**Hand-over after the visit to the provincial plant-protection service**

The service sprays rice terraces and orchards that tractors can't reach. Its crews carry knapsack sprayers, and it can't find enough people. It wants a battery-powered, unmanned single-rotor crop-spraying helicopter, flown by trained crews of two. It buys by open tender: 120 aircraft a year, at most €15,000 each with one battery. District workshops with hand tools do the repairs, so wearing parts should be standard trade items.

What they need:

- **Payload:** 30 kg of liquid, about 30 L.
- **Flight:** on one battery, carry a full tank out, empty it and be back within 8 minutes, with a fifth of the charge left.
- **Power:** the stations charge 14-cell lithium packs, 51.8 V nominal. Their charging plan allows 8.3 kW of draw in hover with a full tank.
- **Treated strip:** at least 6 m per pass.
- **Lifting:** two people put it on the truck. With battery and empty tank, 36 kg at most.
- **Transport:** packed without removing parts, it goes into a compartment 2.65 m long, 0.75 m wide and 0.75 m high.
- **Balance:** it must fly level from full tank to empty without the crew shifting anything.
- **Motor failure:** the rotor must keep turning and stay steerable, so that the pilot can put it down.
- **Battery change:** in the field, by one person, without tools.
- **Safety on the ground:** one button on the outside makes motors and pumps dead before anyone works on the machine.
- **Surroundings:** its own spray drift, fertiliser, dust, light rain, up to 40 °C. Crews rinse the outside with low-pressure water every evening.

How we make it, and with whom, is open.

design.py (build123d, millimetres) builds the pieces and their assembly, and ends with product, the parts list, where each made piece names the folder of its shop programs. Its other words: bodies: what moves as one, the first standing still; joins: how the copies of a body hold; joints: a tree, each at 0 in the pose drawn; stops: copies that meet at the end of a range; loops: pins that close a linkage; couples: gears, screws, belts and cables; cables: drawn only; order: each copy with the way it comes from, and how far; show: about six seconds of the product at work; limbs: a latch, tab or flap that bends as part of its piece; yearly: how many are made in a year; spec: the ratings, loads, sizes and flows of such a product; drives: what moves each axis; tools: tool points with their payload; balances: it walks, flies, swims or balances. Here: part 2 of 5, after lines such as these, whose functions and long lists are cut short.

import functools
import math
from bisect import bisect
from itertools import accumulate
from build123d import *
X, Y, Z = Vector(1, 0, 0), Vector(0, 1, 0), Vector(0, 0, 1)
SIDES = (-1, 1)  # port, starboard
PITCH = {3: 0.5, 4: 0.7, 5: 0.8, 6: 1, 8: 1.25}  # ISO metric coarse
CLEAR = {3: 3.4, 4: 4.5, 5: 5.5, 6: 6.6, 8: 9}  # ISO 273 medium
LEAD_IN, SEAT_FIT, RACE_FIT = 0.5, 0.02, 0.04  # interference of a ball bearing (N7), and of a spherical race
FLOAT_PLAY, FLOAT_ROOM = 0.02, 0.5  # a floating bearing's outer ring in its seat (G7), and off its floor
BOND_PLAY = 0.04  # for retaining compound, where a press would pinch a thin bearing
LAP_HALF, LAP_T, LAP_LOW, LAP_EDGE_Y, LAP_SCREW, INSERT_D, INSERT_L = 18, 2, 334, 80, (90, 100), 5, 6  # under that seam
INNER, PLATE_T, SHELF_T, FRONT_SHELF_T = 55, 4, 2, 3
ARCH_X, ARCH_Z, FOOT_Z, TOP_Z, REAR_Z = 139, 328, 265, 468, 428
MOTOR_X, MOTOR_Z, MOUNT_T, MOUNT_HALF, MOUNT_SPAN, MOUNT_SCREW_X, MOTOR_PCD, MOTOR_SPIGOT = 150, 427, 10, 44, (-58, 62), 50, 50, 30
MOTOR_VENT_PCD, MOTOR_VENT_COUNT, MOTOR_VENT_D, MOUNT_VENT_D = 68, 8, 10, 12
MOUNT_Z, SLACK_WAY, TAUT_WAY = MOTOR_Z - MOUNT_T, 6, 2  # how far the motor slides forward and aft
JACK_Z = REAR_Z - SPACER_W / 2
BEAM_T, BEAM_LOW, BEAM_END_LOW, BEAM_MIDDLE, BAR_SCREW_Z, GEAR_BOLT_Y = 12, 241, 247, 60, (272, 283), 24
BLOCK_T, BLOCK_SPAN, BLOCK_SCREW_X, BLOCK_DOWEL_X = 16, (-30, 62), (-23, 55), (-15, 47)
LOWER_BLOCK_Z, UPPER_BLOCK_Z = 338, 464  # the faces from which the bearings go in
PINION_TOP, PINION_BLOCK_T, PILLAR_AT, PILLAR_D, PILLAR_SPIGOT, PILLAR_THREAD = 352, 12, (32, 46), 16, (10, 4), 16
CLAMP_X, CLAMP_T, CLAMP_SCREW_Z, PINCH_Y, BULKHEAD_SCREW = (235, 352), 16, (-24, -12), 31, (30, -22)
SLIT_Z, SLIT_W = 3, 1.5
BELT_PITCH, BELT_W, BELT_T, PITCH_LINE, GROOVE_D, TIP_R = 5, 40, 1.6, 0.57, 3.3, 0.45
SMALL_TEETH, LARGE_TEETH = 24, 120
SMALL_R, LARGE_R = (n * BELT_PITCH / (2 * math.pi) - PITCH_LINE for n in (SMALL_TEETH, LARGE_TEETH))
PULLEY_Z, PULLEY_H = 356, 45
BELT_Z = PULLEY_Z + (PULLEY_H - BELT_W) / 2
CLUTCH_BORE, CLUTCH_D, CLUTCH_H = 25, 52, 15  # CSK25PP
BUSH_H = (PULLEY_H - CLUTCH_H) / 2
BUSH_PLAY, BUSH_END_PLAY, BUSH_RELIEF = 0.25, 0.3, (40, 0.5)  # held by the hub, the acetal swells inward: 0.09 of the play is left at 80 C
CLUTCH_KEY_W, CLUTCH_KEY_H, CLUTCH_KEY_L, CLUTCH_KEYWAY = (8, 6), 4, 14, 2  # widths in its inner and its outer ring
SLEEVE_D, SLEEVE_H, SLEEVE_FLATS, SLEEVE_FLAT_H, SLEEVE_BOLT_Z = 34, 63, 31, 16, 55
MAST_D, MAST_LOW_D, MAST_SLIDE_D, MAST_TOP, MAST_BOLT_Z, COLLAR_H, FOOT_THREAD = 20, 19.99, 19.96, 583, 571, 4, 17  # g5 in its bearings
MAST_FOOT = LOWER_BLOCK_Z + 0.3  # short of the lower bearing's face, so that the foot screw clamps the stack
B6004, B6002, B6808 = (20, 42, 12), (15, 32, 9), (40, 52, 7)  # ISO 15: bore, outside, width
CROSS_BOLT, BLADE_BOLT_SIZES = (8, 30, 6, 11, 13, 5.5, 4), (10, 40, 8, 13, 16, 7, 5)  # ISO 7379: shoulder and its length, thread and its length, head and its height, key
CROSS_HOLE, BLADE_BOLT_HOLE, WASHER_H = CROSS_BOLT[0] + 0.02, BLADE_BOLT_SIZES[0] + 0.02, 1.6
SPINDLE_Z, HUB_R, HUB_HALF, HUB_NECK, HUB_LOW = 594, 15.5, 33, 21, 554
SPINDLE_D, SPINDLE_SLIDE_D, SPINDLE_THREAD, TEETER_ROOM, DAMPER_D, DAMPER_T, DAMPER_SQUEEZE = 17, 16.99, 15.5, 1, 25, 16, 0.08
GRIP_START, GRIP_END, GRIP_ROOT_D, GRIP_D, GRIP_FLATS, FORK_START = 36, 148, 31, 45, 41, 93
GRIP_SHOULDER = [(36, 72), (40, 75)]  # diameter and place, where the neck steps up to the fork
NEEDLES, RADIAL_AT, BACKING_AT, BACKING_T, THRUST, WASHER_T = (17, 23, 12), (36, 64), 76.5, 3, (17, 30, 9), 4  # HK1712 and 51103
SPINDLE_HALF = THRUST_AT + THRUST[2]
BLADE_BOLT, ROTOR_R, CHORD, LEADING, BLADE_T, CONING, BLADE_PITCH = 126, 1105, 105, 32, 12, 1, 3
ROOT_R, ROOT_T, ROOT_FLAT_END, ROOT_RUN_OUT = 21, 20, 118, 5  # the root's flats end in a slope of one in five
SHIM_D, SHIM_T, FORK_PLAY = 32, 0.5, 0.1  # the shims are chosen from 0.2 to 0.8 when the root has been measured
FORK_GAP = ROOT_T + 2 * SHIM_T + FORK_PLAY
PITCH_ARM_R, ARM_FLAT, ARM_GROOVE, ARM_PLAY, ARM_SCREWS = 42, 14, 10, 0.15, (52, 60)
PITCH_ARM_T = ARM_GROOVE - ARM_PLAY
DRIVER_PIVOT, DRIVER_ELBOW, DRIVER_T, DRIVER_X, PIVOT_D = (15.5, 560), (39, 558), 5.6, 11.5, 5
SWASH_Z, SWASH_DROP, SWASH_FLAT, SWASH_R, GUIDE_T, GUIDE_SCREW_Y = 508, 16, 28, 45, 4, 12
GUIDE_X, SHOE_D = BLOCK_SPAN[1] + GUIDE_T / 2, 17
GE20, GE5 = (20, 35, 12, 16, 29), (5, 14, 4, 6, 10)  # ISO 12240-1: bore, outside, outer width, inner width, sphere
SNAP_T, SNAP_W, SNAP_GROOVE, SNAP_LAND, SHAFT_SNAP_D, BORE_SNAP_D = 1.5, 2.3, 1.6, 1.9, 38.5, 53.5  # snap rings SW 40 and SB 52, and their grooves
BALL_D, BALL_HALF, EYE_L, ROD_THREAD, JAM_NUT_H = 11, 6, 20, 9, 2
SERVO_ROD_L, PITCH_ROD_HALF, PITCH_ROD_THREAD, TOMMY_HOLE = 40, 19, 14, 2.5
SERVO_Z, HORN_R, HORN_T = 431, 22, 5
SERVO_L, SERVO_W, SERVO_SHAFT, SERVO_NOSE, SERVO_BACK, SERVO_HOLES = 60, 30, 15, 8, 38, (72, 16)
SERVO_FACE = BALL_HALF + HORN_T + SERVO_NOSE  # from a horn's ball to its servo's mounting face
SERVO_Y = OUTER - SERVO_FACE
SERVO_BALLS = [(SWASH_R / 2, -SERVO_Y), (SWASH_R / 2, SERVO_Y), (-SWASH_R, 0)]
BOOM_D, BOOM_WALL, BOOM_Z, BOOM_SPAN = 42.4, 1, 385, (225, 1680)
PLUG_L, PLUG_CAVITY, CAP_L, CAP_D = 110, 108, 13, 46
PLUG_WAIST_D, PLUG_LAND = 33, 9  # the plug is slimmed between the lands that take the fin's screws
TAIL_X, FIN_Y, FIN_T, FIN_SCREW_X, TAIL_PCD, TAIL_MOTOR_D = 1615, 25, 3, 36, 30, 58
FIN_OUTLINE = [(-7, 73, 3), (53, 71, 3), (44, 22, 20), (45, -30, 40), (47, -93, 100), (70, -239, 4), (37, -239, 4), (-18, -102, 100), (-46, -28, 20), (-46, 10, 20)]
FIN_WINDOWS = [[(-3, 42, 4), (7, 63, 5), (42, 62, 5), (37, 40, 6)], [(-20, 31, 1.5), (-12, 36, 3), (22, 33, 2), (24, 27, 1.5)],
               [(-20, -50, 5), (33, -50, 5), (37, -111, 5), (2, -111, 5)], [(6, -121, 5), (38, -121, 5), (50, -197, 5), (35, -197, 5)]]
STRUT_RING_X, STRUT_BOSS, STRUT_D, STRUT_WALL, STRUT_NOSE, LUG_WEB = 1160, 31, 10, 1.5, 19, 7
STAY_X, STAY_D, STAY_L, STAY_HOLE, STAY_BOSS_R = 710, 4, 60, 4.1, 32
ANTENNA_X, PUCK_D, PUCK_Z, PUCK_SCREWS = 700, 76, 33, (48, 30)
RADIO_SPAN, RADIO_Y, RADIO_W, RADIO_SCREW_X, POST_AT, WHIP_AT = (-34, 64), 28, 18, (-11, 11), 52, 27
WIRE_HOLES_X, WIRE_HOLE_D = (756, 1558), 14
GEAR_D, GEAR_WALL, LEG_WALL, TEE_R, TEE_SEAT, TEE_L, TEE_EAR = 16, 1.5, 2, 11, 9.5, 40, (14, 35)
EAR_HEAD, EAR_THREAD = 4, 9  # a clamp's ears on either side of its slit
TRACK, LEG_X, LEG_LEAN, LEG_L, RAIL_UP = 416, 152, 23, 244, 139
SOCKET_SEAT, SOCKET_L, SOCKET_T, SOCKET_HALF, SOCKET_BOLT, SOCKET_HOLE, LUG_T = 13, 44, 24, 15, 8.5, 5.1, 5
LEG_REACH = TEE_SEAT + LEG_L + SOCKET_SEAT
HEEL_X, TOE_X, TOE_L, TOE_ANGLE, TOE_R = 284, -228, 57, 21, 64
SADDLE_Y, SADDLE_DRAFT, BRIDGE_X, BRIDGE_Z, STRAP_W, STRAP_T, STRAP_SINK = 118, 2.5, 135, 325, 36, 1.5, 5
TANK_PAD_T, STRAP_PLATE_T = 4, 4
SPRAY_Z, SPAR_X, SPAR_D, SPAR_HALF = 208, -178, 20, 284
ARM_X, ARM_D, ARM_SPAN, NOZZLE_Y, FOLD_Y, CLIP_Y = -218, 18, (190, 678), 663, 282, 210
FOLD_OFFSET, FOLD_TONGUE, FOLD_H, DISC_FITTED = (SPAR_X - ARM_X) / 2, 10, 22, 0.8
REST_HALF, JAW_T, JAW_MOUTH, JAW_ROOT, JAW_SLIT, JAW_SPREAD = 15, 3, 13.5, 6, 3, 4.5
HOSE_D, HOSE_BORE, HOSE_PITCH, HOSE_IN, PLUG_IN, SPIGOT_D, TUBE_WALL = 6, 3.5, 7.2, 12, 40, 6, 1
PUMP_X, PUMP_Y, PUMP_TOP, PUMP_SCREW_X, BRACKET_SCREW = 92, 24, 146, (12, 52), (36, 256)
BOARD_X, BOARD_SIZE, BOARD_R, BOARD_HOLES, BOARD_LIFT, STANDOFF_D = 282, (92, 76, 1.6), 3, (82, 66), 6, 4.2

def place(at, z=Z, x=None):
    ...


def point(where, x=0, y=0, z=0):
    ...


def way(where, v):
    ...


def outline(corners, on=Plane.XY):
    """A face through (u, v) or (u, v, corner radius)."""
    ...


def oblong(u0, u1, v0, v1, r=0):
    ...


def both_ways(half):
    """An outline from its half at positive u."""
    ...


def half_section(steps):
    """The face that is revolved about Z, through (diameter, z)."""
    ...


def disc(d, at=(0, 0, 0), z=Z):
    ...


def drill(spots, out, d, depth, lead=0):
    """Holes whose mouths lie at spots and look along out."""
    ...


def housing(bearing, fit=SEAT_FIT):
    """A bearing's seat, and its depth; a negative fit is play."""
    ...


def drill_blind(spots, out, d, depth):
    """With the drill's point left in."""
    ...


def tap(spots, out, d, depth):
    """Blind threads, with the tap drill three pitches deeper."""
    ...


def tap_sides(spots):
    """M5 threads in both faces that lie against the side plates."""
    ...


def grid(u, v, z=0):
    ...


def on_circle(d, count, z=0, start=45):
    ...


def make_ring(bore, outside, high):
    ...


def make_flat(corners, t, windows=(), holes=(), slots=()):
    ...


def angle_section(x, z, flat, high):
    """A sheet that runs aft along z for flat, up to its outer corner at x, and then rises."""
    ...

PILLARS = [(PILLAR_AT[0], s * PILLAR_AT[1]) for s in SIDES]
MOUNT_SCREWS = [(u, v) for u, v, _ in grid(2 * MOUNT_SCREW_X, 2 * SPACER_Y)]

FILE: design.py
MOTOR_VENTS = on_circle(MOTOR_VENT_PCD, MOTOR_VENT_COUNT, 0, 180 / MOTOR_VENT_COUNT)  # the motor's air inlets, between its screws


def pillar_holes(out, deep):
    """Seats for the pillars' spigots in the face z = 0, and their screws' holes."""
    drill([(x, y, 0) for x, y in PILLARS], out, PILLAR_SPIGOT[0], PILLAR_SPIGOT[1] + 0.5, LEAD_IN)
    drill([(x, y, 0) for x, y in PILLARS], out, CLEAR[6], deep)


def make_motor_mount():
    """Slides on two spacers, between the side plates, with the motor and its outer bearing; z = 0 is its underside."""
    (x0, x1), ear = MOUNT_SPAN, PILLAR_AT[0]
    half = [(x1, MOUNT_HALF, 4), (ear + 10, MOUNT_HALF, 6), (ear + 10, INNER - 0.5, 4), (ear - 10, INNER - 0.5, 4), (ear - 10, MOUNT_HALF, 6), (x0, MOUNT_HALF, 4)]
    with BuildPart() as mount:
        with BuildSketch():
            add(outline([*half, *((x, -y, r) for x, y, r in half[::-1])]))
            with Locations(*((x + (SLACK_WAY - TAUT_WAY) / 2, y) for x, y in MOUNT_SCREWS)):
                SlotCenterToCenter(SLACK_WAY + TAUT_WAY, CLEAR[4], mode=Mode.SUBTRACT)
        extrude(amount=MOUNT_T)
        drill(MOTOR_VENTS, -Z, MOUNT_VENT_D, MOUNT_T)
        drill([(0, 0, MOUNT_T)], Z, MOTOR_SPIGOT, MOUNT_T, LEAD_IN)
        drill(on_circle(MOTOR_PCD, 4), -Z, CLEAR[5], MOUNT_T)
        pillar_holes(-Z, MOUNT_T)
        tap([(x1, 0, JACK_Z - MOUNT_Z)], X, 5, 13)
    return mount.part


PILLAR_HALF = (MOUNT_Z - PINION_TOP) / 2


def pillar_blank():
    (d, high), half = PILLAR_SPIGOT, PILLAR_HALF
    end = [(0, half + high), (d - 1, half + high), (d - 0.03, half + high - 0.5), (d - 0.03, half), (PILLAR_D, half)]
    return make_turned([*end, *((u, -z) for u, z in end[::-1])])


def make_pillar():
    with BuildPart() as pillar:
        add(pillar_blank())
        for s in SIDES:
            tap([(0, 0, s * (PILLAR_HALF + PILLAR_SPIGOT[1]))], Z * s, 6, PILLAR_THREAD)
    return pillar.part


def make_pinion_block():
    """Hangs under the motor mount on the two pillars, and slides off its bearing by hand; z = 0 is its upper face."""
    seat, wide = housing(B6002, -FLOAT_PLAY)
    with BuildPart() as block:
        extrude(band([((0, 0), seat / 2 + 6), *((p, PILLAR_D / 2) for p in PILLARS)], 0), PINION_BLOCK_T, dir=-Z)
        drill([(0, 0, 0)], Z, seat, wide + FLOAT_ROOM, LEAD_IN)
        drill([(0, 0, 0)], Z, B6002[1] - 5, PINION_BLOCK_T)
        pillar_holes(Z, PINION_BLOCK_T)
    return block.part


def make_boom_clamp():
    ear = PINCH_Y + 7
    with BuildPart() as clamp:
        extrude(outline(both_ways([(INNER, -31, 2), (INNER, -5, 2), (ear, -5, 6), (ear, 12, 3), (24, 12, 3.5), (14, 27, 12)]), Plane.YZ), CLAMP_T / 2, both=True)
        drill([(CLAMP_T / 2, 0, 0)], X, BOOM_D + 0.05, CLAMP_T, LEAD_IN)
        with Locations((0, PINCH_Y, SLIT_Z)):
            Box(CLAMP_T, 30, SLIT_W, mode=Mode.SUBTRACT)
        drill([(0, PINCH_Y, 12)], Z, CLEAR[5], 12 - SLIT_Z)
        tap([(0, PINCH_Y, SLIT_Z)], Z, 5, 12.5)
        tap_sides([(0, z) for z in CLAMP_SCREW_Z])
        drill([(CLAMP_T / 2, s * BULKHEAD_SCREW[0], BULKHEAD_SCREW[1]) for s in SIDES], X, 4, CLAMP_T)
    return clamp.part


# ---------------------------------------------------------------- landing gear
# A leg's frame: origin on the skid's axis, z up the leg, x along the body.
LEGS = [Pos(a * LEG_X, s * TRACK / 2, TEE_R) * Rot(s * LEG_LEAN, 0, 0) for a in SIDES for s in SIDES]
SOCKETS = [leg * Pos(0, 0, LEG_REACH) * Rot(0, 0, 0 if leg.position.X > 0 else 180) for leg in LEGS]  # x points away from the tank
SOCKET_TOP, SOCKET_FLOOR, SOCKET_SHOULDER = 8, -8.5, -14


def make_beam():
    ends = [point(SOCKETS[3], 0, u, w) for u, w in ((-5.2, -8), (SOCKET_HALF - 0.5, -8), (SOCKET_HALF - 0.5, 7), (-1, 7))]
    with BuildPart() as beam:
        extrude(outline(both_ways([(BEAM_MIDDLE, BEAM_LOW), (ends[0].Y - 16, BEAM_END_LOW), (ends[0].Y, BEAM_END_LOW), (ends[1].Y, ends[1].Z, 2), (ends[2].Y, ends[2].Z, 2), (ends[3].Y, FOOT_Z)]), Plane.YZ), BEAM_T / 2, both=True)
        drill([Vector(BEAM_T / 2, p.Y, p.Z) for at in SOCKETS[2:] for p in (point(at, 0, s * SOCKET_BOLT) for s in SIDES)], X, SOCKET_HOLE, BEAM_T)
        drill([(BEAM_T / 2, s * BRACKET_SCREW[0], BRACKET_SCREW[1]) for s in SIDES], X, 4, BEAM_T)
        drill([(0, s * GEAR_BOLT_Y, BEAM_LOW) for s in SIDES], -Z, CLEAR[6], FOOT_Z - BEAM_LOW)
        tap([(0, 0, BEAM_LOW)], -Z, 5, 12.5)
    return beam.part


def make_strap_plate():
    # Clamps the tank strap's end under a beam
    return make_flat(oblong(0.5 - BEAM_T / 2, BEAM_T / 2 - 0.5, -STRAP_W / 2, STRAP_W / 2, 2), STRAP_PLATE_T, holes=[(CLEAR[5], [(0, 0)])])


def make_leg_socket():
    gap, shoulder = BEAM_T + 0.1, SOCKET_SHOULDER
    with BuildPart() as socket:
        with BuildSketch(Plane.XY.offset(shoulder)):
            RectangleRounded(SOCKET_T, 2 * SOCKET_HALF, 3)
        extrude(amount=SOCKET_TOP - shoulder)
        extrude(disc(2 * TEE_R, (0, 0, -SOCKET_L)), SOCKET_L + shoulder)
        with Locations((0, 0, SOCKET_FLOOR)):
            Box(gap, 40, 20, align=(Align.CENTER, Align.CENTER, Align.MIN), mode=Mode.SUBTRACT)
        drill([(0, 0, -SOCKET_L)], -Z, GEAR_D + 0.25, SOCKET_L - SOCKET_SEAT, LEAD_IN)
        drill([(SOCKET_T / 2, s * SOCKET_BOLT, 0) for s in SIDES], X, SOCKET_HOLE, SOCKET_T / 2)
        drill([(0, s * SOCKET_BOLT, 0) for s in SIDES], X, 5, SOCKET_T / 2)
    return socket.part


def make_tube(d, wall, length):
    return make_ring(d - 2 * wall, d, length)


def make_leg():
    return make_tube(GEAR_D, LEG_WALL, LEG_L)


RAIL_L = 2 * (LEG_X - TEE_SEAT)


def make_rail():
    return make_tube(GEAR_D, GEAR_WALL, RAIL_L)


TOE_WAY = (-X).rotate(Axis.Y, TOE_ANGLE)


def make_skid():
    knee, tangent = Vector(TOE_X, 0, 0), TOE_R * math.tan(math.radians(TOE_ANGLE / 2))
    with BuildPart() as skid:
        with BuildLine() as path:
            Line((HEEL_X, 0, 0), knee + X * tangent)
            TangentArc(knee + X * tangent, knee + TOE_WAY * tangent, tangent=-X)
            Line(knee + TOE_WAY * tangent, knee + TOE_WAY * TOE_L)
        with BuildSketch(Plane.YZ.offset(HEEL_X)):
            Circle(GEAR_D / 2)
            Circle(GEAR_D / 2 - GEAR_WALL, mode=Mode.SUBTRACT)
        sweep(path=path.line)
    return skid.part


def make_tee():
    """One tube runs through along x, the other stands in the socket along z; two screws draw the slit shut on both."""
    ears = [(s * TEE_EAR[0], TEE_EAR[1]) for s in SIDES]
    with BuildPart() as tee:
        Cylinder(TEE_R, 30, rotation=(0, 90, 0))
        extrude(disc(2 * TEE_R - 1.5), TEE_L)
        with BuildSketch(Plane.XZ.offset(EAR_HEAD)):
            with Locations((0, TEE_EAR[1])):
                SlotCenterToCenter(2 * TEE_EAR[0], 8)
        extrude(amount=-EAR_HEAD - EAR_THREAD)
        drill([(15, 0, 0)], X, GEAR_D + 0.1, 30, LEAD_IN)
        drill([(0, 0, TEE_L)], Z, GEAR_D + 0.1, TEE_L - TEE_SEAT, LEAD_IN)
        Box(50, 1, TEE_L, align=(Align.CENTER, Align.CENTER, Align.MIN), mode=Mode.SUBTRACT)
        drill([(x, -EAR_HEAD, z) for x, z in ears], -Y, 3.1, EAR_HEAD)
        drill([(x, 0, z) for x, z in ears], -Y, 2.3, EAR_THREAD)
    return tee.part


# ---------------------------------------------------------------- main drive
def mast_blank(stock=0):
    """With stock on the diameters that are ground."""
    low, high, top = MAST_LOW_D + stock, MAST_SLIDE_D + stock, UPPER_BLOCK_Z + COLLAR_H
    return make_turned([(0, MAST_FOOT), (MAST_D - 1.6, MAST_FOOT), (low, MAST_FOOT + 0.8 + stock / 2), (low, UPPER_BLOCK_Z), (25, UPPER_BLOCK_Z), (25, top), (high, top),
                        (high, MAST_TOP - 0.8 - stock / 2), (MAST_SLIDE_D - 1.6, MAST_TOP), (4, MAST_TOP), (0, MAST_TOP - 3.46)])


def make_mast():
    with BuildPart() as mast:
        add(mast_blank())
        tap([(0, 0, MAST_FOOT)], -Z, 8, FOOT_THREAD)
        drill([(MAST_D, 0, z) for z in (PULLEY_Z + SLEEVE_BOLT_Z, MAST_BOLT_Z)], X, CROSS_HOLE, 2 * MAST_D)
    return mast.part


def make_turned(steps):
    with BuildPart() as piece:
        revolve(half_section(steps), Axis.Z)
    return piece.part


def make_foot_collar():
    return make_turned([(CLEAR[8], 0), (25, 0), (26, 0.5), (26, 5), (CLEAR[8], 5)])


def make_thrust_collar():
    high = PULLEY_Z - LOWER_BLOCK_Z - B6004[2]
    return make_turned([(MAST_D + 0.1, 0), (26, 0), (26, high - 1.5), (SLEEVE_D, high - 1.5), (SLEEVE_D, high), (MAST_D + 0.1, high)])


def make_mast_spacer():
    # Faced to fit, so that the foot screw clamps both inner rings and the sleeve against the mast's shoulder
    return make_ring(MAST_D + 0.1, 25, UPPER_BLOCK_Z - B6004[2] - PULLEY_Z - SLEEVE_H)


def sleeve_blank():
    head, bore, seat = PULLEY_H + 0.1, MAST_D + 0.02, CLUTCH_BORE + 0.02
    return make_turned([(bore + 1, 0), (seat - 1, 0), (seat, 1), (seat, head), (SLEEVE_D, head), (SLEEVE_D, SLEEVE_H), (bore + 1, SLEEVE_H), (bore, SLEEVE_H - 0.5), (bore, 0.5)])


def make_clutch_sleeve():
    with BuildPart() as sleeve:
        add(sleeve_blank())
        with BuildSketch(Plane.YZ):
            with Locations((0, PULLEY_H / 2)):
                RectangleRounded(CLUTCH_KEY_W[0], CLUTCH_KEY_L + 3.4, 1.6)
        extrude(amount=SLEEVE_D, mode=Mode.SUBTRACT)
        with Locations(*((s * (SLEEVE_FLATS / 2 + 5), 0, SLEEVE_H) for s in SIDES)):
            Box(10, 40, 2 * SLEEVE_FLAT_H, mode=Mode.SUBTRACT)
        drill([(20, 0, SLEEVE_BOLT_Z)], X, CROSS_HOLE, 40)
    return sleeve.part


def make_clutch_bush():
    """z = 0 bears on the freewheel's outer ring; the relief clears its inner one."""
    d, bore, high, (wide, deep) = CLUTCH_D + 0.04, CLUTCH_BORE + 0.02 + BUSH_PLAY, BUSH_H - BUSH_END_PLAY, BUSH_RELIEF
    return make_turned([(bore, deep), (wide, deep), (wide + 2 * deep, 0), (d - 1, 0), (d, 0.5), (d, high), (bore + 0.8, high), (bore, high - 0.4)])


def grooves(r, teeth):
    return on_circle(2 * (r - TIP_R), teeth, 0, 0)


def tip_centre(r, teeth):
    """Of the tip's radius beside the first groove."""
    return grooves(r, teeth)[0].rotate(Axis.Z, 2 * math.degrees(math.asin((GROOVE_D / 2 + TIP_R) / (2 * (r - TIP_R)))))


def toothed(r, teeth):
    """The outline of an HTD 5M pulley: round grooves that flare into the tips' radii."""
    sunk, corner = grooves(r, teeth)[0], tip_centre(r, teeth)
    flank, tip = corner + (sunk - corner).normalized() * TIP_R, corner.normalized() * r
    shoulder, floor, crest = corner + (flank + tip - corner * 2).normalized() * TIP_R, sunk - X * (GROOVE_D / 2), (X * r).rotate(Axis.Z, 180 / teeth)
    low = [Vector(p.X, -p.Y) for p in (tip, shoulder, flank)]
    arcs = [low, (low[2], floor, flank), (flank, shoulder, tip), (tip, crest, low[0].rotate(Axis.Z, 360 / teeth))]
    return Face(Wire([Edge.make_three_point_arc(*(p.rotate(Axis.Z, 360 * k / teeth) for p in arc)) for k in range(teeth) for arc in arcs]))


CLUTCH_SEAT, LARGE_KEYWAY_TO = CLUTCH_D - SEAT_FIT, CLUTCH_D / 2 - CLUTCH_KEYWAY + CLUTCH_KEY_H + 0.2
LARGE_WEB, LARGE_HUB_D, LARGE_RIM, LARGE_HOLES = 4, 64, 4.5, (122, 6, 48)


def make_large_pulley():
    dish = (PULLEY_H - LARGE_WEB) / 2
    with BuildPart() as pulley:
        extrude(toothed(LARGE_R, LARGE_TEETH), PULLEY_H)
        with BuildSketch(Plane.XY, Plane.XY.offset(dish + LARGE_WEB)):
            Circle(LARGE_R - LARGE_RIM)
            Circle(LARGE_HUB_D / 2, mode=Mode.SUBTRACT)
        extrude(amount=dish, mode=Mode.SUBTRACT)
        drill(on_circle(*LARGE_HOLES[:2], dish + LARGE_WEB, 0), Z, LARGE_HOLES[2], LARGE_WEB)
        drill([(0, 0, PULLEY_H)], Z, CLUTCH_SEAT, PULLEY_H, LEAD_IN)
        extrude(outline(oblong(0, LARGE_KEYWAY_TO, -CLUTCH_KEY_W[1] / 2, CLUTCH_KEY_W[1] / 2)), PULLEY_H, mode=Mode.SUBTRACT)
    return pulley.part


# ---------------------------------------------------------------- rotor head
# A grip's frame: origin on the mast, x out along the blade, y to the trailing edge.
HEAD = [Rot(0, 0, turn) for turn in (0, 180)]
SPANS = [h * Pos(0, 0, SPINDLE_Z) * Rot(0, 0, -90) for h in HEAD]
GRIPS = [span * Rot(-BLADE_PITCH, 0, 0) for span in SPANS]
OUTWARD = Rot(0, 90, 0)  # lays a turned piece along the blade


def make_hub():
    low = HUB_LOW - SPINDLE_Z
    with BuildPart() as hub:
        extrude(outline([(-HUB_R, low), (HUB_R, low), (HUB_R, HUB_R, HUB_R), (-HUB_R, HUB_R, HUB_R)], Plane.XZ), HUB_HALF, both=True)
        for s in SIDES:
            extrude(outline([(s * HUB_NECK, low), (s * HUB_NECK, -HUB_R, 6), (s * (HUB_HALF + 1), -HUB_R), (s * (HUB_HALF + 1), low)], Plane.YZ), HUB_R, both=True, mode=Mode.SUBTRACT)
            drill([(0, s * HUB_HALF, 0)], Y * s, DAMPER_D, DAMPER_T, LEAD_IN)
            tap([(s * HUB_R, s * DRIVER_PIVOT[0], DRIVER_PIVOT[1] - SPINDLE_Z)], X * s, 4, 8)
        drill([(0, HUB_HALF, 0)], Y, SPINDLE_D + 2 * TEETER_ROOM, 2 * HUB_HALF)
        drill([(0, 0, low)], -Z, MAST_D, MAST_TOP - HUB_LOW + 0.2, LEAD_IN)
        drill([(HUB_R, 0, MAST_BOLT_Z - SPINDLE_Z)], X, CROSS_HOLE, 2 * HUB_R)
    return hub.part


def spindle_blank(stock=0):
    half = [(0, SPINDLE_HALF), (SPINDLE_D - 1, SPINDLE_HALF), (SPINDLE_SLIDE_D + stock, SPINDLE_HALF - 0.5 - stock / 2)]
    return make_turned([*half, *((d, -z) for d, z in half[::-1])])


def make_spindle():
    with BuildPart() as spindle:
        add(spindle_blank())
        for s in SIDES:
            tap([(0, 0, s * SPINDLE_HALF)], Z * s, 8, SPINDLE_THREAD)
    return spindle.part


def make_damper():
    # A hard polyurethane bush, tight in the hub and on the spindle: it takes the torque and lets the rotor teeter
    bore, d = SPINDLE_SLIDE_D - DAMPER_SQUEEZE, DAMPER_D + DAMPER_SQUEEZE
    return make_turned([(bore, 0), (d - 1, 0), (d, 0.5), (d, DAMPER_T), (bore, DAMPER_T)])


def make_head_spacer():
    high, bore = GRIP_START - HUB_HALF, SPINDLE_D + 0.1
    return make_turned([(bore, 0), (DAMPER_D - 1, 0), (DAMPER_D - 1, 1), (GRIP_ROOT_D - 2, 1), (GRIP_ROOT_D - 2, high), (bore, high)])


def make_spindle_washer():
    return make_ring(8.2, 26, WASHER_T)


def make_backing_washer():
    # Bridges the needle bearing, so that the thrust bearing is backed under its balls
    return make_ring(SPINDLE_D + 0.6, THRUST[1], BACKING_T)


GRIP_POCKET, GRIP_BORE, ARM_END = THRUST[1] + 0.2, SPINDLE_D + 1, ARM_SCREWS[1] + 5.5


def grip_blank():
    seat, wide = housing(NEEDLES, 0.03)
    return make_turned([(seat + 0.8, GRIP_START), (GRIP_ROOT_D, GRIP_START), *GRIP_SHOULDER, (GRIP_D, FORK_START + 10), (GRIP_D, GRIP_END - 12), (GRIP_D - 6, GRIP_END), (GRIP_POCKET, GRIP_END), (GRIP_POCKET, BACKING_AT),
                        (seat + 0.6, BACKING_AT), (seat, BACKING_AT - 0.3), (seat, RADIAL_AT[1]), (GRIP_BORE, RADIAL_AT[1]), (GRIP_BORE, GRIP_START + wide), (seat, GRIP_START + wide), (seat, GRIP_START + 0.4)])


ARM_GROOVE_PLAN = [(-ARM_GROOVE / 2, GRIP_START - 9), (ARM_GROOVE / 2, GRIP_START - 9), *((s * ARM_GROOVE / 2, ARM_END + 5, 4.5) for s in (1, -1))]


def make_grip():
    """Built along z as it is turned; -x is its upper face, -y its leading side, with the groove that keys the pitch arm."""
    with BuildPart() as grip:
        add(grip_blank())
        extrude(outline(oblong(-FORK_GAP / 2, FORK_GAP / 2, FORK_START, GRIP_END + 9, 5.5), Plane.XZ), GRIP_D, both=True, mode=Mode.SUBTRACT)
        with Locations(*((s * (GRIP_FLATS / 2 + 5), 0, GRIP_END - 40) for s in SIDES)):
            Box(10, 40, 80, mode=Mode.SUBTRACT)
        extrude(outline(ARM_GROOVE_PLAN, Plane.XZ.offset(ARM_FLAT)), 10, mode=Mode.SUBTRACT)
        drill([(GRIP_D / 2, 0, BLADE_BOLT)], X, BLADE_BOLT_HOLE, GRIP_D)
        drill([(0, -ARM_FLAT, z) for z in ARM_SCREWS], -Y, 4, ARM_FLAT)
    return grip.part


ARM_BASE_T = 7.2

def make_pitch_arm():
    base, tip = -ARM_FLAT - ARM_BASE_T, -PITCH_ARM_R
    with BuildPart() as arm:
        extrude(outline([(ARM_END, -ARM_FLAT), (39, -ARM_FLAT), (BALL_HALF + 8, tip + 7, 4), (BALL_HALF, tip + 7), (BALL_HALF, tip - 5), (BALL_HALF + 13, tip - 5, 4), (44, base, 3.5), (ARM_END, base, 1)]), PITCH_ARM_T / 2, both=True)
        drill([(x, base, 0) for x in ARM_SCREWS], -Y, CLEAR[4], ARM_BASE_T)
        tap([(BALL_HALF, tip, 0)], -X, 4, 9.2)
    return arm.part


WING, OVAL, TRAILING_T = [(0, 0), (0, 0.36), (0.22, 0.78), (0.6, 0.45), (1, 0)], [(0, 0), (0, 0.55), (0.5, 0.6), (0.95, 0.55), (1, 0)], 1.2


def blade_skin(x, leading, chord, thick, fullness, up):
    """Control points of one side at x from the bolt: a symmetric aerofoil, or with fullness 1 the oval root."""
    rise = x * math.tan(math.radians(CONING)) * (1 - fullness)
    spots = [Vector(a) + (Vector(b) - Vector(a)) * fullness for a, b in zip(WING, OVAL)]
    return [Vector(x, chord * p.X - leading, rise + up * (thick * p.Y + (TRAILING_T / 2 if p.X == 1 else 0))) for p in spots]


def airfoil(*row):
    upper, lower = blade_skin(*row, 1), blade_skin(*row, -1)
    return Wire([Edge.make_bezier(*upper), Edge.make_line(upper[-1], lower[-1]), Edge.make_bezier(*lower[::-1])])


BLADE_L = ROTOR_R - BLADE_BOLT
BLADE_ROWS = [(-ROOT_R - 2, 23, 46, 26, 1), (22, 23, 46, 26, 1), (60, 25, 58, 24, 0.8), (116, 29, 84, 22, 0.45), (170, 31, 101, 15, 0.15), (230, LEADING, CHORD, BLADE_T, 0),
              (BLADE_L - 24, LEADING, CHORD, BLADE_T, 0), (BLADE_L - 8, LEADING - 3, CHORD - 3, BLADE_T - 2, 0), (BLADE_L, LEADING - 10, CHORD - 10, BLADE_T - 6, 0)]  # x, leading edge, chord, thickness, fullness
ROOT_OUTLINE = [(-ROOT_R, -ROOT_R, ROOT_R - 1), (20, -ROOT_R, 20), (100, -79), (100, 79), (20, ROOT_R, 20), (-ROOT_R, ROOT_R, ROOT_R - 1)]


def make_blade():
    # Bought in matched pairs: woven carbon skins on a carbon spar and foam, with the nose weight and the root's steel bush moulded in
    with BuildPart() as blade:
        add(Solid.make_loft([airfoil(*row) for row in BLADE_ROWS], ruled=True))
        with BuildPart(mode=Mode.SUBTRACT):
            extrude(outline(oblong(-30, 100, -90, 90)), ROOT_T, both=True)
            extrude(outline(ROOT_OUTLINE), ROOT_T, both=True, mode=Mode.SUBTRACT)
        for s in SIDES:
            flat = [(-30, ROOT_T / 2), (ROOT_FLAT_END, ROOT_T / 2), (ROOT_FLAT_END + 10 * ROOT_RUN_OUT, ROOT_T / 2 + 10), (-30, ROOT_T / 2 + 10)]
            extrude(outline([(x, s * z) for x, z in flat], Plane.XZ), 90, both=True, mode=Mode.SUBTRACT)
        drill([(0, 0, ROOT_T / 2)], Z, BLADE_BOLT_HOLE, ROOT_T, LEAD_IN)
    return blade.part


def make_blade_shim():
    # Bonded to the blade's root with epoxy; the blade bolt pinches the fork onto it
    return make_ring(BLADE_BOLT_SIZES[0] + 0.2, SHIM_D, SHIM_T)


# ---------------------------------------------------------------- swashplate and links
SWASH_BALL_R, LOWER_Z = SWASH_FLAT + BALL_HALF, SWASH_Z - SWASH_DROP
FLANGE_HALF, RING_TOP, RING_LOW, RING_D, PIN_D, PIN_HOLE, PIN_SPAN = 7, 5, -8.5, 62, 5, 4.97, (29, 79)
SWASH_SEAT_TOP = RING_TOP - SNAP_LAND - SNAP_GROOVE  # of the bearing, above the lower ring's balls
SWASH_SEAT_LOW = SWASH_SEAT_TOP - B6808[2]
ARM_RELIEF_X, ARM_RELIEF = -35, 3  # under the lower ring's front arm, where the link leans at full tilt
TILT_ROOM = (36, 8)  # a counterbore in the spigot, which clears the mast up to 16 degrees of tilt
DRIVER_L = math.dist(DRIVER_PIVOT, DRIVER_ELBOW)
DRIVER_LINK_L = math.dist(DRIVER_ELBOW, (SWASH_BALL_R, SWASH_Z))


def make_upper_swash():
    # z = 0 is the centre of the ball
    bore, seat_top, seat_low = B6808[0] - BOND_PLAY, SWASH_SEAT_TOP - SWASH_DROP, SWASH_SEAT_LOW - SWASH_DROP
    end = seat_low - SNAP_GROOVE - SNAP_LAND
    with BuildPart() as ring:
        with BuildSketch(Plane.XY.offset(-FLANGE_HALF)):
            RectangleRounded(2 * SWASH_FLAT, 2 * SWASH_FLAT, 12)
        extrude(amount=FLANGE_HALF + GE20[2] / 2)
        revolve(half_section([(0, -FLANGE_HALF), (bore + 3, -FLANGE_HALF), (bore + 3, seat_top), (bore, seat_top), (bore, end + 0.5), (bore - 1, end), (0, end)]), Axis.Z)
        revolve(half_section(oblong(SHAFT_SNAP_D, bore + 1, seat_low - SNAP_GROOVE, seat_low)), Axis.Z, mode=Mode.SUBTRACT)
        drill([(0, 0, GE20[2] / 2)], Z, *housing(GE20, RACE_FIT), LEAD_IN)
        drill([(0, 0, 0)], Z, GE20[1] - 3, 30)
        drill([(0, 0, end)], -Z, *TILT_ROOM)
        for s in SIDES:
            drill([(s * SWASH_FLAT, 0, 0)], X * s, 4, 12)
            tap([(s * DRIVER_X, s * SWASH_FLAT, 0)], Y * s, 4, 9.2)
    return ring.part


def make_lower_swash():
    # z = 0 is the plane of its three balls
    seat, _ = housing(B6808, -BOND_PLAY)
    (x, _), face = SERVO_BALLS[0], SERVO_Y - BALL_HALF
    with BuildPart() as ring:
        with BuildSketch(Plane.XY.offset(RING_LOW)) as plan:
            Circle(RING_D / 2)
            add(outline([(0, -RING_D / 2), (12, -face), (x + 5.5, -face, 2), (RING_D / 2 + 1, -6, 3.5), (40, -6, 1), (40, 6, 1), (RING_D / 2 + 1, 6, 3.5), (x + 5.5, face, 2), (12, face), (0, RING_D / 2)]))
            add(outline(oblong(-SWASH_R - 5, -20, BALL_HALF, BALL_HALF + 10, 1)))
            fillet([v for v in plan.vertices() if abs(math.hypot(v.X, v.Y) - RING_D / 2) < 0.01 and v.X < -20], 3.5)
        extrude(amount=RING_TOP - RING_LOW)
        extrude(outline(oblong(-2 * SWASH_R, ARM_RELIEF_X, -RING_D, RING_D), Plane.XY.offset(RING_LOW)), ARM_RELIEF, mode=Mode.SUBTRACT)
        drill([(0, 0, RING_TOP)], Z, seat, RING_TOP - SWASH_SEAT_LOW, LEAD_IN)
        drill([(0, 0, SWASH_SEAT_TOP + SNAP_GROOVE)], Z, BORE_SNAP_D, SNAP_GROOVE)
        drill([(0, 0, RING_TOP)], Z, B6808[1] - 3, RING_TOP - RING_LOW)
        for s in SIDES:
            tap([(x, s * face, 0)], Y * s, 4, 9.2)
        drill([(-SWASH_R, BALL_HALF, 0)], -Y, 4, 10)
        drill_blind([(40, 0, 0)], X, PIN_HOLE, 40 - PIN_SPAN[0])
    return ring.part


GUIDE_SCREW_Z = UPPER_BLOCK_Z - BLOCK_T / 2


def make_guide():
    # A fork in which the shoe on the swashplate's pin runs
    half, top = SHOE_D / 2 + 0.18, LOWER_Z + 28
    return make_flat(both_ways([(19, GUIDE_SCREW_Z - 8, 3), (19, UPPER_BLOCK_Z + 4, 8), (16, top, 2), (half, top, 2), (half, LOWER_Z - 32, 8)]), GUIDE_T,
                     holes=[(CLEAR[4], [(s * GUIDE_SCREW_Y, GUIDE_SCREW_Z) for s in SIDES])])


SHOE_LIP = 0.3


def shoe_blank(seat):
    lip, groove, end = GE5[1] - 2 * SHOE_LIP, GUIDE_T / 2 + 0.15, GUIDE_T / 2 + 2
    rim = [(SHOE_D + 4, end), (SHOE_D + 4, groove), (SHOE_D, groove)]
    barb = [(seat, GE5[2] / 2 + 0.15), (lip, GE5[2] / 2 + 0.15)] if seat > lip else []
    return make_turned([(GE5[1] - 2, -end), (GE5[1] - 2, -GE5[2] / 2), (seat, -GE5[2] / 2), *barb, (lip, end - 1.4), (lip + 1, end), *rim, *((d, -z) for d, z in rim[::-1])])


def make_guide_shoe():
    # The spherical race snaps in behind a lip
    return shoe_blank(housing(GE5, RACE_FIT)[0])


def make_driver_arm():
    with BuildPart() as arm:
        with BuildSketch():
            with Locations((DRIVER_L / 2, 0)):
                SlotCenterToCenter(DRIVER_L, 11)
        extrude(amount=DRIVER_T)
        drill([(x, 0, DRIVER_T) for x in (0, DRIVER_L)], Z, PIVOT_D, DRIVER_T)
    return arm.part


def make_pivot_screw():
    """Head on z = 0, like a screw's."""
    shoulder = DRIVER_T + 0.4
    with BuildPart() as screw:
        revolve(half_section([(0, 3.5), (7.4, 3.5), (8, 3.2), (8, 0), (PIVOT_D - 0.04, 0), (PIVOT_D - 0.04, -shoulder), (4, -shoulder), (4, -shoulder - 6), (3.2, -shoulder - 6.5), (0, -shoulder - 6.5)]), Axis.Z)
        with BuildSketch(Plane.XY.offset(3.5)):
            RegularPolygon(1.5, 6, major_radius=False)
        extrude(amount=-2.2, mode=Mode.SUBTRACT)
    return screw.part


def make_driver_link():
    """Hangs from its pivot along -y; z is the pivot's axis."""
    half, end = HUB_R - DRIVER_X, EYE_L - DRIVER_LINK_L
    with BuildPart() as link:
        extrude(outline([(-4, end), (4, end), (5, 5, 4.5), (-5, 5, 4.5)]), half, both=True)
        drill([(0, 0, half)], Z, 4, 2 * half)
        tap([(0, end, 0)], -Y, 4, 9.2)
    return link.part


def stud(z, length=ROD_THREAD):
    """An M4 end for a rod end, with its relief, rising from z."""
    return [(3, z), (3, z + 1.5), (4, z + 2), (4, z + length - 0.5), (3, z + length), (0, z + length)]


def pitch_rod_blank():
    end = [(8, PITCH_ROD_HALF), *stud(PITCH_ROD_HALF, PITCH_ROD_THREAD)]
    return make_turned([*end, *((u, -z) for u, z in end[::-1]), (8, 0), (11, 0), (14, 1.5), (14, 5.5), (11, 7), (8, 7)])


def make_pitch_rod():
    """A turnbuckle for tracking: its upper thread is left-handed."""
    with BuildPart() as rod:
        add(pitch_rod_blank())
        drill([(7, 0, 3.5)], X, TOMMY_HOLE, 14)
    return rod.part


SERVO_FLANGE_T = 3
SERVO_POST_L = INNER - SERVO_FACE - SERVO_FLANGE_T


def make_servo_post():
    return make_ring(CLEAR[4], 8, SERVO_POST_L)


# ---------------------------------------------------------------- tail
STRUT_FEET = [point(at, SOCKET_T / 2 + STRUT_NOSE, s * (LUG_WEB / 2 + BALL_HALF)) for at, s in zip(SOCKETS[2:], SIDES)]
STRUT_HEADS = [Vector(STRUT_RING_X, s * (STRUT_BOSS + BALL_HALF), BOOM_Z) for s in SIDES]
STRUT_COLLAR, STRUT_SHANK = 4, 18
STRUT_L = math.floor((STRUT_HEADS[0] - STRUT_FEET[0]).length - 2 * (EYE_L + STRUT_COLLAR))


def stay(foot, head):
    """From the boom's axis square onto a strut, with x along the strut."""
    root, along = Vector(STAY_X, 0, BOOM_Z), (head - foot).normalized()
    reach = foot + along * (root - foot).dot(along) - root
    return place(root, reach, along), reach.length


STAYS, (STAY_REACH, _) = zip(*map(stay, STRUT_FEET, STRUT_HEADS))
STAY_END = STAY_REACH - STRUT_D / 2 - 2


def make_boom():
    """Along z from its front end; y is starboard."""
    with BuildPart() as boom:
        add(make_tube(BOOM_D, BOOM_WALL, BOOM_SPAN[1] - BOOM_SPAN[0]))
        drill([(0, BOOM_D / 2, TAIL_X + s * FIN_SCREW_X - BOOM_SPAN[0]) for s in SIDES], Y, CLEAR[4], 3)
        drill([(0, BOOM_D / 2, x - BOOM_SPAN[0]) for x in WIRE_HOLES_X], Y, WIRE_HOLE_D, 3)
    return boom.part


PLUG_D, PLUG_BORE = BOOM_D - 2 * BOOM_WALL - 0.5, 30
PLUG_WAIST = [TAIL_X + s * (FIN_SCREW_X - PLUG_LAND) - BOOM_SPAN[1] for s in SIDES]


def tail_plug_blank():
    fore, aft = PLUG_WAIST
    return make_turned([(PLUG_BORE, -PLUG_L), (PLUG_D - 2, -PLUG_L), (PLUG_D, 1 - PLUG_L), (PLUG_D, fore), (PLUG_WAIST_D, fore), (PLUG_WAIST_D, aft), (PLUG_D, aft), (PLUG_D, 0),
                        (CAP_D, 0), (CAP_D, CAP_L - 3), (CAP_D - 6, CAP_L), (0, CAP_L), (0, PLUG_CAVITY - PLUG_L), (PLUG_BORE, PLUG_CAVITY - PLUG_L)])


def make_tail_plug():
    with BuildPart() as plug:
        add(tail_plug_blank())
        drill([(0, PLUG_D / 2, TAIL_X + s * FIN_SCREW_X - BOOM_SPAN[1]) for s in SIDES], Y, 4, 8)
    return plug.part


def make_fin_saddle():
    with BuildPart() as saddle:
        with BuildSketch():
            add(outline(oblong(-11, 11, 19, FIN_Y)))
            Circle(BOOM_D / 2, mode=Mode.SUBTRACT)
        extrude(amount=6, both=True)
        drill([(0, FIN_Y, 0)], Y, CLEAR[4], 6)
    return saddle.part


def make_fin():
    return make_flat(FIN_OUTLINE[::-1], FIN_T, FIN_WINDOWS, [(CLEAR[4], [*((s * FIN_SCREW_X, 0) for s in SIDES), *on_circle(TAIL_PCD, 4)]), (10, [(0, 0)])])


def make_strut_ring():
    with BuildPart() as ring:
        with BuildSketch() as plan:
            Circle(25)
            RectangleRounded(12, 2 * STRUT_BOSS, 1)
            fillet([v for v in plan.vertices() if abs(math.hypot(v.X, v.Y) - 25) < 0.01], 3)
        extrude(amount=7, both=True)
        drill([(0, 0, 7)], Z, BOOM_D + 0.1, 14, LEAD_IN)
        drill([(0, STRUT_BOSS, 0)], Y, 4, 2 * STRUT_BOSS)
    return ring.part


def make_strut():
    return make_tube(STRUT_D, STRUT_WALL, STRUT_L)


def make_stay_clip():
    """Snaps over a strut, which runs along x; its stay comes from below."""
    r, mouth = STRUT_D / 2, STRUT_D / 2 - 0.4
    with BuildPart() as clip:
        Cylinder(r + 2, 14, rotation=(0, 90, 0))
        extrude(disc(STAY_D + 4), -r - 12)
        drill([(7, 0, 0)], X, STRUT_D + 0.1, 14)
        extrude(outline(both_ways([(mouth, 0), (mouth, 3), (mouth + 2, 7)]), Plane.YZ), 7, both=True, mode=Mode.SUBTRACT)
        drill([(0, 0, -r - 12)], -Z, STAY_HOLE, r + 12 + STAY_END - STAY_REACH, LEAD_IN)
    return clip.part


def make_strut_plug():
    d, top = STRUT_D - 2 * STRUT_WALL - 0.1, STRUT_COLLAR
    return make_turned([(0, -STRUT_SHANK), (d - 1, -STRUT_SHANK), (d, 0.5 - STRUT_SHANK), (d, 0), (STRUT_D, 0), (STRUT_D, top), *stud(top)])


def make_strut_lug():
    # On the outer face of a rear leg socket
    with BuildPart() as lug:
        extrude(outline(oblong(1 - SOCKET_HALF, SOCKET_HALF - 1, -6, 6, 2), Plane.YZ), LUG_T)
        extrude(outline(oblong(-LUG_WEB / 2, LUG_WEB / 2, -6, 6), Plane.YZ), STRUT_NOSE + 5)
        drill([(LUG_T, s * SOCKET_BOLT, 0) for s in SIDES], X, CLEAR[5], LUG_T)
        drill([(STRUT_NOSE, LUG_WEB / 2, 0)], Y, 4, LUG_WEB)
    return lug.part


BRACKET_EAR_Z, MODEM_AT = -28, (-4, -30)


def make_antenna_bracket():
    top = PUCK_Z - 6
    with BuildPart() as bracket:
        Cylinder(BOOM_D / 2 + 3, 36, rotation=(0, 90, 0))
        extrude(outline(oblong(-29, 29, -20, 20, 5), Plane.XY.offset(top - 4)), 4)
        extrude([disc(8, p) for p in grid(*PUCK_SCREWS, top)], PUCK_Z - top)
        extrude(outline(oblong(-18, 18, -12, 12, 2), Plane.XZ.offset(RADIO_Y)), -12)
        extrude(outline(oblong(-26, 0, BRACKET_EAR_Z - 5, -22, 3), Plane.XZ.offset(EAR_THREAD)), -EAR_THREAD - EAR_HEAD)
        for at in (Pos(-ANTENNA_X, 0, -BOOM_Z) * at for at in STAYS):
            extrude(disc(STAY_D + 5, point(at, z=STAY_BOSS_R), way(at, Z)), -12)
            drill([point(at, z=STAY_BOSS_R)], way(at, Z), STAY_HOLE, STAY_BOSS_R - STAY_END + STAY_L, LEAD_IN)
        drill([(30, 0, 0)], X, BOOM_D + 0.1, 60)
        with Locations((0, 0, -30)):
            Box(60, 1, 20, mode=Mode.SUBTRACT)
        drill([(-13, EAR_HEAD, BRACKET_EAR_Z)], Y, 3.1, EAR_HEAD)
        drill([(-13, 0, BRACKET_EAR_Z)], Y, 2.3, EAR_THREAD)
        drill(grid(*PUCK_SCREWS, PUCK_Z), Z, CLEAR[3], 10)
        drill([(x, -RADIO_Y, 0) for x in RADIO_SCREW_X], -Y, 2.3, 7)
    return bracket.part


# ---------------------------------------------------------------- spray boom
FOLDS = [Pos(SPAR_X - FOLD_OFFSET, s * FOLD_Y, SPRAY_Z) * Rot(90 + 90 * s, 0, 0) for s in SIDES]  # x aft, y inboard
COLLAR_R, COLLAR_HALF = ARM_D / 2 + 3.5, 12
FOLD_STOP = FOLD_OFFSET - COLLAR_R


@functools.cache
def make_hanger_left():
    """Bolted to the front face of the port front leg socket."""
    back, ring = -LEG_X - SOCKET_T / 2, SPAR_D / 2 + 4
    band = outline(oblong(-SOCKET_HALF, SOCKET_HALF, -90, SOCKET_TOP), Plane.YZ).moved(SOCKETS[0])
    with BuildPart() as hanger:
        extrude(outline([(back, 280), (back - LUG_T, 280), (back - LUG_T, 244, 10), (SPAR_X - ring, SPRAY_Z + 8, 12), (SPAR_X - ring, SPRAY_Z - ring, 12), (back, SPRAY_Z - ring, 12)], Plane.XZ), 160)
        extrude(band, 60, both=True, mode=Mode.INTERSECT)
        drill([(SPAR_X, -160, SPRAY_Z)], -Y, SPAR_D + 0.1, 160)
        drill([point(SOCKETS[0], SOCKET_T / 2 + LUG_T, s * SOCKET_BOLT) for s in SIDES], -X, CLEAR[5], LUG_T)
    return hanger.part


def make_hanger_right():
    return mirror(make_hanger_left(), Plane.XZ)


def make_spar():
    return make_tube(SPAR_D, TUBE_WALL, 2 * SPAR_HALF)


def make_spray_arm():
    """Along z from its inner end; x points down."""
    with BuildPart() as arm:
        add(make_tube(ARM_D, TUBE_WALL, ARM_SPAN[1] - ARM_SPAN[0]))
        drill([(ARM_D / 2, 0, NOZZLE_Y - ARM_SPAN[0])], X, SPIGOT_D, 3)
    return arm.part


def make_fold_block():
    seat = FOLD_Y - SPAR_HALF
    with BuildPart() as block:
        extrude(disc(SPAR_D + 7, (FOLD_OFFSET, -FOLD_STOP, 0), Y), 30)
        extrude(outline([(-8, -8, 7.9), (FOLD_OFFSET, -8), (FOLD_OFFSET, 20), (9, 20), (-8, 5, 7.9)]), FOLD_H / 2, both=True)
        extrude(outline(oblong(-10, FOLD_OFFSET - SPAR_D / 2 - 3.3, -10, 25)), FOLD_TONGUE / 2, both=True, mode=Mode.SUBTRACT)
        drill([(FOLD_OFFSET, 30 - FOLD_STOP, 0)], Y, SPAR_D + 0.1, 30 - FOLD_STOP - seat, LEAD_IN)
        drill([(0, 0, FOLD_H / 2)], Z, 5.2, FOLD_H)
    return block.part


def make_fold_collar():
    with BuildPart() as collar:
        extrude(disc(2 * COLLAR_R, (-FOLD_OFFSET, 0, 0), Y), COLLAR_HALF, both=True)
        extrude(outline([(-FOLD_OFFSET, -6.2), (6.2, -6.2, 6.2), (6.2, 6.2, 6.2), (-FOLD_OFFSET, 6.2)]), FOLD_TONGUE / 2, both=True)
        drill([(-FOLD_OFFSET, COLLAR_HALF, 0)], Y, ARM_D + 0.1, 2 * COLLAR_HALF, LEAD_IN)
        drill([(0, 0, FOLD_TONGUE / 2)], Z, 5.3, FOLD_TONGUE)
    return collar.part


def make_arm_rest():
    """The spread arm's stub snaps into its jaws."""
    r, mouth = ARM_D / 2 + 0.05, JAW_MOUTH / 2
    lip = -FOLD_OFFSET - math.sqrt(r * r - mouth * mouth)
    with BuildPart() as rest:
        with BuildSketch(Plane.XZ):
            SlotCenterToCenter(2 * FOLD_OFFSET, 2 * (r + JAW_T))
            for s in SIDES:
                add(outline([(-FOLD_OFFSET, s * r), (JAW_ROOT + 1, s * r, 0.9), (JAW_ROOT + 1, s * (r - JAW_SLIT), 0.9), (-FOLD_OFFSET, s * (r - JAW_SLIT))]), mode=Mode.SUBTRACT)
            with Locations((FOLD_OFFSET, 0)):
                Circle(SPAR_D / 2 + 0.05, mode=Mode.SUBTRACT)
            with Locations((-FOLD_OFFSET, 0)):
                Circle(r, mode=Mode.SUBTRACT)
            half = [(-FOLD_OFFSET, mouth), (lip - 0.5, mouth), (lip - 10.5, mouth + 4)]
            add(outline([*half, *((u, -v) for u, v in half[::-1])]), mode=Mode.SUBTRACT)
        extrude(amount=REST_HALF, both=True)
    return rest.part


def arm_plug_blank():
    d = ARM_D - 2 * TUBE_WALL - 0.1
    return make_turned([(0, -PLUG_IN), (d - 1, -PLUG_IN), (d, 0.5 - PLUG_IN), (d, 0), (ARM_D, 0), (ARM_D, 3), (ARM_D - 2, 4), (0, 4)])


def make_arm_plug():
    # Leads both hoses to the nozzle body's spigot
    cross = NOZZLE_Y - ARM_SPAN[1]
    with BuildPart() as plug:
        add(arm_plug_blank())
        for d, depth in ((HOSE_D, HOSE_IN), (HOSE_BORE, PLUG_IN + cross)):
            drill_blind([(s * HOSE_PITCH / 2, 0, -PLUG_IN) for s in SIDES], -Z, d, depth)
        drill_blind([(ARM_D / 2, 0, cross)], X, SPIGOT_D, ARM_D / 2 + HOSE_PITCH / 2)
    return plug.part


BRACKET_X, BRACKET_HALF, BRACKET_SPAN = LEG_X + BEAM_T / 2 + SHELF_T, 44, (PUMP_X + 4, BRACKET_SCREW[1] + 7)  # its span: front end, top
BRACKET_WINDOW = (26, 172, 236, 8)  # half width, bottom, top, corner
PUMP_SCREWS = [(PUMP_X + x, s * PUMP_Y) for x in PUMP_SCREW_X for s in SIDES]


def make_pump_bracket():
    with BuildPart() as bracket:
        extrude(angle_section(BRACKET_X, PUMP_TOP, BRACKET_X - BRACKET_SPAN[0], BRACKET_SPAN[1] - PUMP_TOP), BRACKET_HALF, both=True)
        drill([(x, y, PUMP_TOP + SHELF_T) for x, y in PUMP_SCREWS], Z, CLEAR[4], SHELF_T)
        drill([(BRACKET_X, s * BRACKET_SCREW[0], BRACKET_SCREW[1]) for s in SIDES], X, CLEAR[4], SHELF_T)
        extrude(outline(oblong(-BRACKET_WINDOW[0], *BRACKET_WINDOW), Plane.YZ.offset(BRACKET_X)), -SHELF_T, mode=Mode.SUBTRACT)
    return bracket.part


def make_power_board():
    length, width, t = BOARD_SIZE
    return make_flat(oblong(-length / 2, length / 2, -width / 2, width / 2, BOARD_R), t, holes=[(3.2, grid(*BOARD_HOLES))])


# ---------------------------------------------------------------- bought parts
def make_screw(d, length, button=False):
    """ISO 4762 or, with button, ISO 7380."""
    head, high = ({3: 5.7, 4: 7.6, 5: 9.5, 8: 14}[d], 0.55 * d) if button else ({3: 5.5, 4: 7, 5: 8.5, 6: 10, 8: 13}[d], d)
    key = ({3: 2, 4: 2.5, 5: 3, 8: 5} if button else {3: 2.5, 4: 3, 5: 4, 6: 5, 8: 6})[d]
    crown = [(head, 0.15 * high), (0.85 * head, 0.55 * high), (0.55 * head, high)] if button else [(head, 0.9 * high), (0.9 * head, high)]
    with BuildPart() as screw:
        revolve(half_section([(0, -length), (0.78 * d, -length), (d, 0.12 * d - length), (d, 0), (head, 0), *crown, (0, high)]), Axis.Z)
        with BuildSketch(Plane.XY.offset(high)):
            RegularPolygon(key / 2, 6, major_radius=False)
        extrude(amount=-0.55 * high, mode=Mode.SUBTRACT)
    return screw.part


def make_tapping_screw(length):
    with BuildPart() as screw:
        revolve(half_section([(0, -length), (0.6, -length), (2.9, 2.3 - length), (2.9, 0), (5.5, 0), (5.5, 1.4), (3.6, 2.4), (0, 2.4)]), Axis.Z)
        with BuildSketch(Plane.XY.offset(2.4)):
            Rectangle(2.8, 0.6)
            Rectangle(0.6, 2.8)
        extrude(amount=-1.2, mode=Mode.SUBTRACT)
    return screw.part


def make_shoulder_screw(sizes):
    d, length, m, run_on, head, high, key = sizes
    neck, tip = m - 1.5 * PITCH[m], -length - run_on
    with BuildPart() as screw:
        revolve(half_section([(0, high), (head - 1, high), (head, high - 0.5), (head, 0), (d - 0.02, 0), (d - 0.02, -length), (neck, -length), (neck, -length - 2), (m, -length - 2.5),
                              (m, tip + 0.8), (m - 1.6, tip), (0, tip)]), Axis.Z)
        with BuildSketch(Plane.XY.offset(high)):
            RegularPolygon(key / 2, 6, major_radius=False)
        extrude(amount=-0.6 * high, mode=Mode.SUBTRACT)
    return screw.part


def make_dowel(d, length):
    return make_turned([(0, 0), (0.8 * d, 0), (d, 0.1 * d), (d, length - 0.1 * d), (0.8 * d, length), (0, length)])


def make_studding(length):
    return make_turned([(0, 0), (3.1, 0), (4, -0.5), (4, 0.5 - length), (3.1, -length), (0, -length)])


def make_thin_nut(d, flats, high):
    with BuildPart() as nut:
        with BuildSketch():
            RegularPolygon(flats / 2, 6, major_radius=False)
            Circle(d / 2, mode=Mode.SUBTRACT)
        extrude(amount=high)
    return nut.part


def make_locknut(d):
    flats, high = {4: (7, 3.2), 5: (8, 4), 6: (10, 5.2), 8: (13, 6.8)}[d]
    with BuildPart() as nut:
        with BuildSketch():
            RegularPolygon(flats / 2, 6, major_radius=False)
        extrude(amount=high)
        extrude(disc(0.9 * flats), d + 1)
        drill([(0, 0, d + 1)], Z, d, d + 1)
    return nut.part


def make_bearing(sizes):
    """The inner and the outer ring."""
    bore, outside, wide = sizes
    parting = bore + 0.32 * (outside - bore)
    return make_ring(bore, parting, wide), make_ring(parting + 0.1, outside, wide)


def make_insert():
    return make_turned(oblong(4, INSERT_D, -INSERT_L, 0))


def make_snap_ring(bore):
    """Of flat wire, without lugs, as it lies in its groove."""
    with BuildPart() as ring:
        add(make_ring(bore, bore + 2 * SNAP_W, SNAP_T))
        extrude(outline(oblong(0, bore, -2, 2)), SNAP_T, mode=Mode.SUBTRACT)
    return ring.part


def make_thrust_bearing():
    """The housing washer, and the shaft washer with its cage."""
    bore, outside, wide = THRUST
    return make_ring(bore + 1, outside, 2.7), make_turned([(bore + 1, 2.7), (outside - 1, 2.7), (outside - 1, wide - 2.7), (outside - 0.4, wide - 2.7), (outside - 0.4, wide), (bore, wide), (bore, wide - 2.7), (bore + 1, wide - 2.7)])


def make_plain_ball(sizes, play=0):
    bore, _, _, wide, sphere = sizes
    with BuildPart() as ball:
        Sphere(sphere / 2)
        Cylinder(sphere, wide, mode=Mode.INTERSECT)
        Cylinder((bore + play) / 2, wide, mode=Mode.SUBTRACT)
    return ball.part


def make_plain_race(sizes):
    _, outside, wide, _, sphere = sizes
    with BuildPart() as race:
        Cylinder(outside / 2, wide)
        Sphere(sphere / 2 + 0.04, mode=Mode.SUBTRACT)
    return race.part


def make_link_eye():
    with BuildPart() as eye:
        Cylinder(7.5, 5)
        add(Solid.make_cone(2.4, 3.5, 3, Plane((6, 0, 0), z_dir=X)))
        extrude(disc(7, (9, 0, 0), X), EYE_L - 9)
        Sphere(BALL_D / 2 + 0.04, mode=Mode.SUBTRACT)
        drill([(EYE_L, 0, 0)], X, 4, ROD_THREAD + 1.5)
    return eye.part


def make_link_ball():
    with BuildPart() as ball:
        Sphere(BALL_D / 2)
        Cylinder(3.25, 2 * BALL_HALF)
        Cylinder(2.05, 2 * BALL_HALF, mode=Mode.SUBTRACT)
    return ball.part


def make_servo_case():
    """z = 0 is the mounting face; the shaft looks along +z."""
    middle = SERVO_L / 2 - SERVO_SHAFT
    with BuildPart() as case:
        with BuildSketch(Plane.XY.offset(-SERVO_BACK)):
            with Locations((middle, 0)):
                RectangleRounded(SERVO_L, SERVO_W, 3)
        extrude(amount=SERVO_BACK + SERVO_NOSE - 0.5)
        with BuildSketch():
            with Locations((middle, 0)):
                RectangleRounded(SERVO_HOLES[0] + 10, SERVO_W - 2, 3)
                with GridLocations(*SERVO_HOLES, 2, 2):
                    Circle(CLEAR[4] / 2, mode=Mode.SUBTRACT)
        extrude(amount=-SERVO_FLANGE_T)
        drill([(0, 0, SERVO_NOSE)], Z, 12.1, 14)
    return case.part


def make_servo_output():
    top = SERVO_NOSE + HORN_T - 0.2
    with BuildPart() as shaft:
        revolve(half_section([(0, SERVO_NOSE - 13.9), (12, SERVO_NOSE - 13.9), (12, SERVO_NOSE), (8, SERVO_NOSE), (8, top), (0, top)]), Axis.Z)
        drill([(0, 0, top)], Z, 4, 10)
    return shaft.part


def make_servo_horn():
    with BuildPart() as horn:
        extrude(outline([(-HORN_R - 5, -5, 4.5), (8, -8.5, 7.5), (8, 8.5, 7.5), (-HORN_R - 5, 5, 4.5)]), HORN_T)
        drill([(0, 0, 0)], -Z, 8, HORN_T - 0.2)
        drill([(0, 0, HORN_T)], Z, 4.2, HORN_T)
        drill([(-HORN_R, 0, HORN_T)], Z, 4, HORN_T)
    return horn.part


def make_motor_stator(d, high, shaft, pcd, screw):
    """An outrunner's base and winding, standing on z = 0."""
    with BuildPart() as stator:
        revolve(half_section([(shaft + 0.1, 0), (d, 0), (d, high / 6), (0.84 * d, high / 6), (0.84 * d, high * 0.88), (shaft + 0.1, high * 0.88)]), Axis.Z)
        drill(on_circle(pcd, 4), -Z, screw, 2 * screw)
    return stator.part


def bell(d, high):
    return [(0.86 * d, high * 0.89), (0.86 * d, high / 6 + 1), (d, high / 6 + 1), (d, high * 0.94), (0.85 * d, high)]


MOTOR_D, MOTOR_H, TAIL_MOTOR_H = 100, 72, 46
SMALL_Z, SMALL_H, FLANGE_D, FLANGE_T, SMALL_HUB = BELT_Z - 0.5, BELT_W + 1, 43, 2, (28, 3)
KEY_Z = SMALL_Z + 5
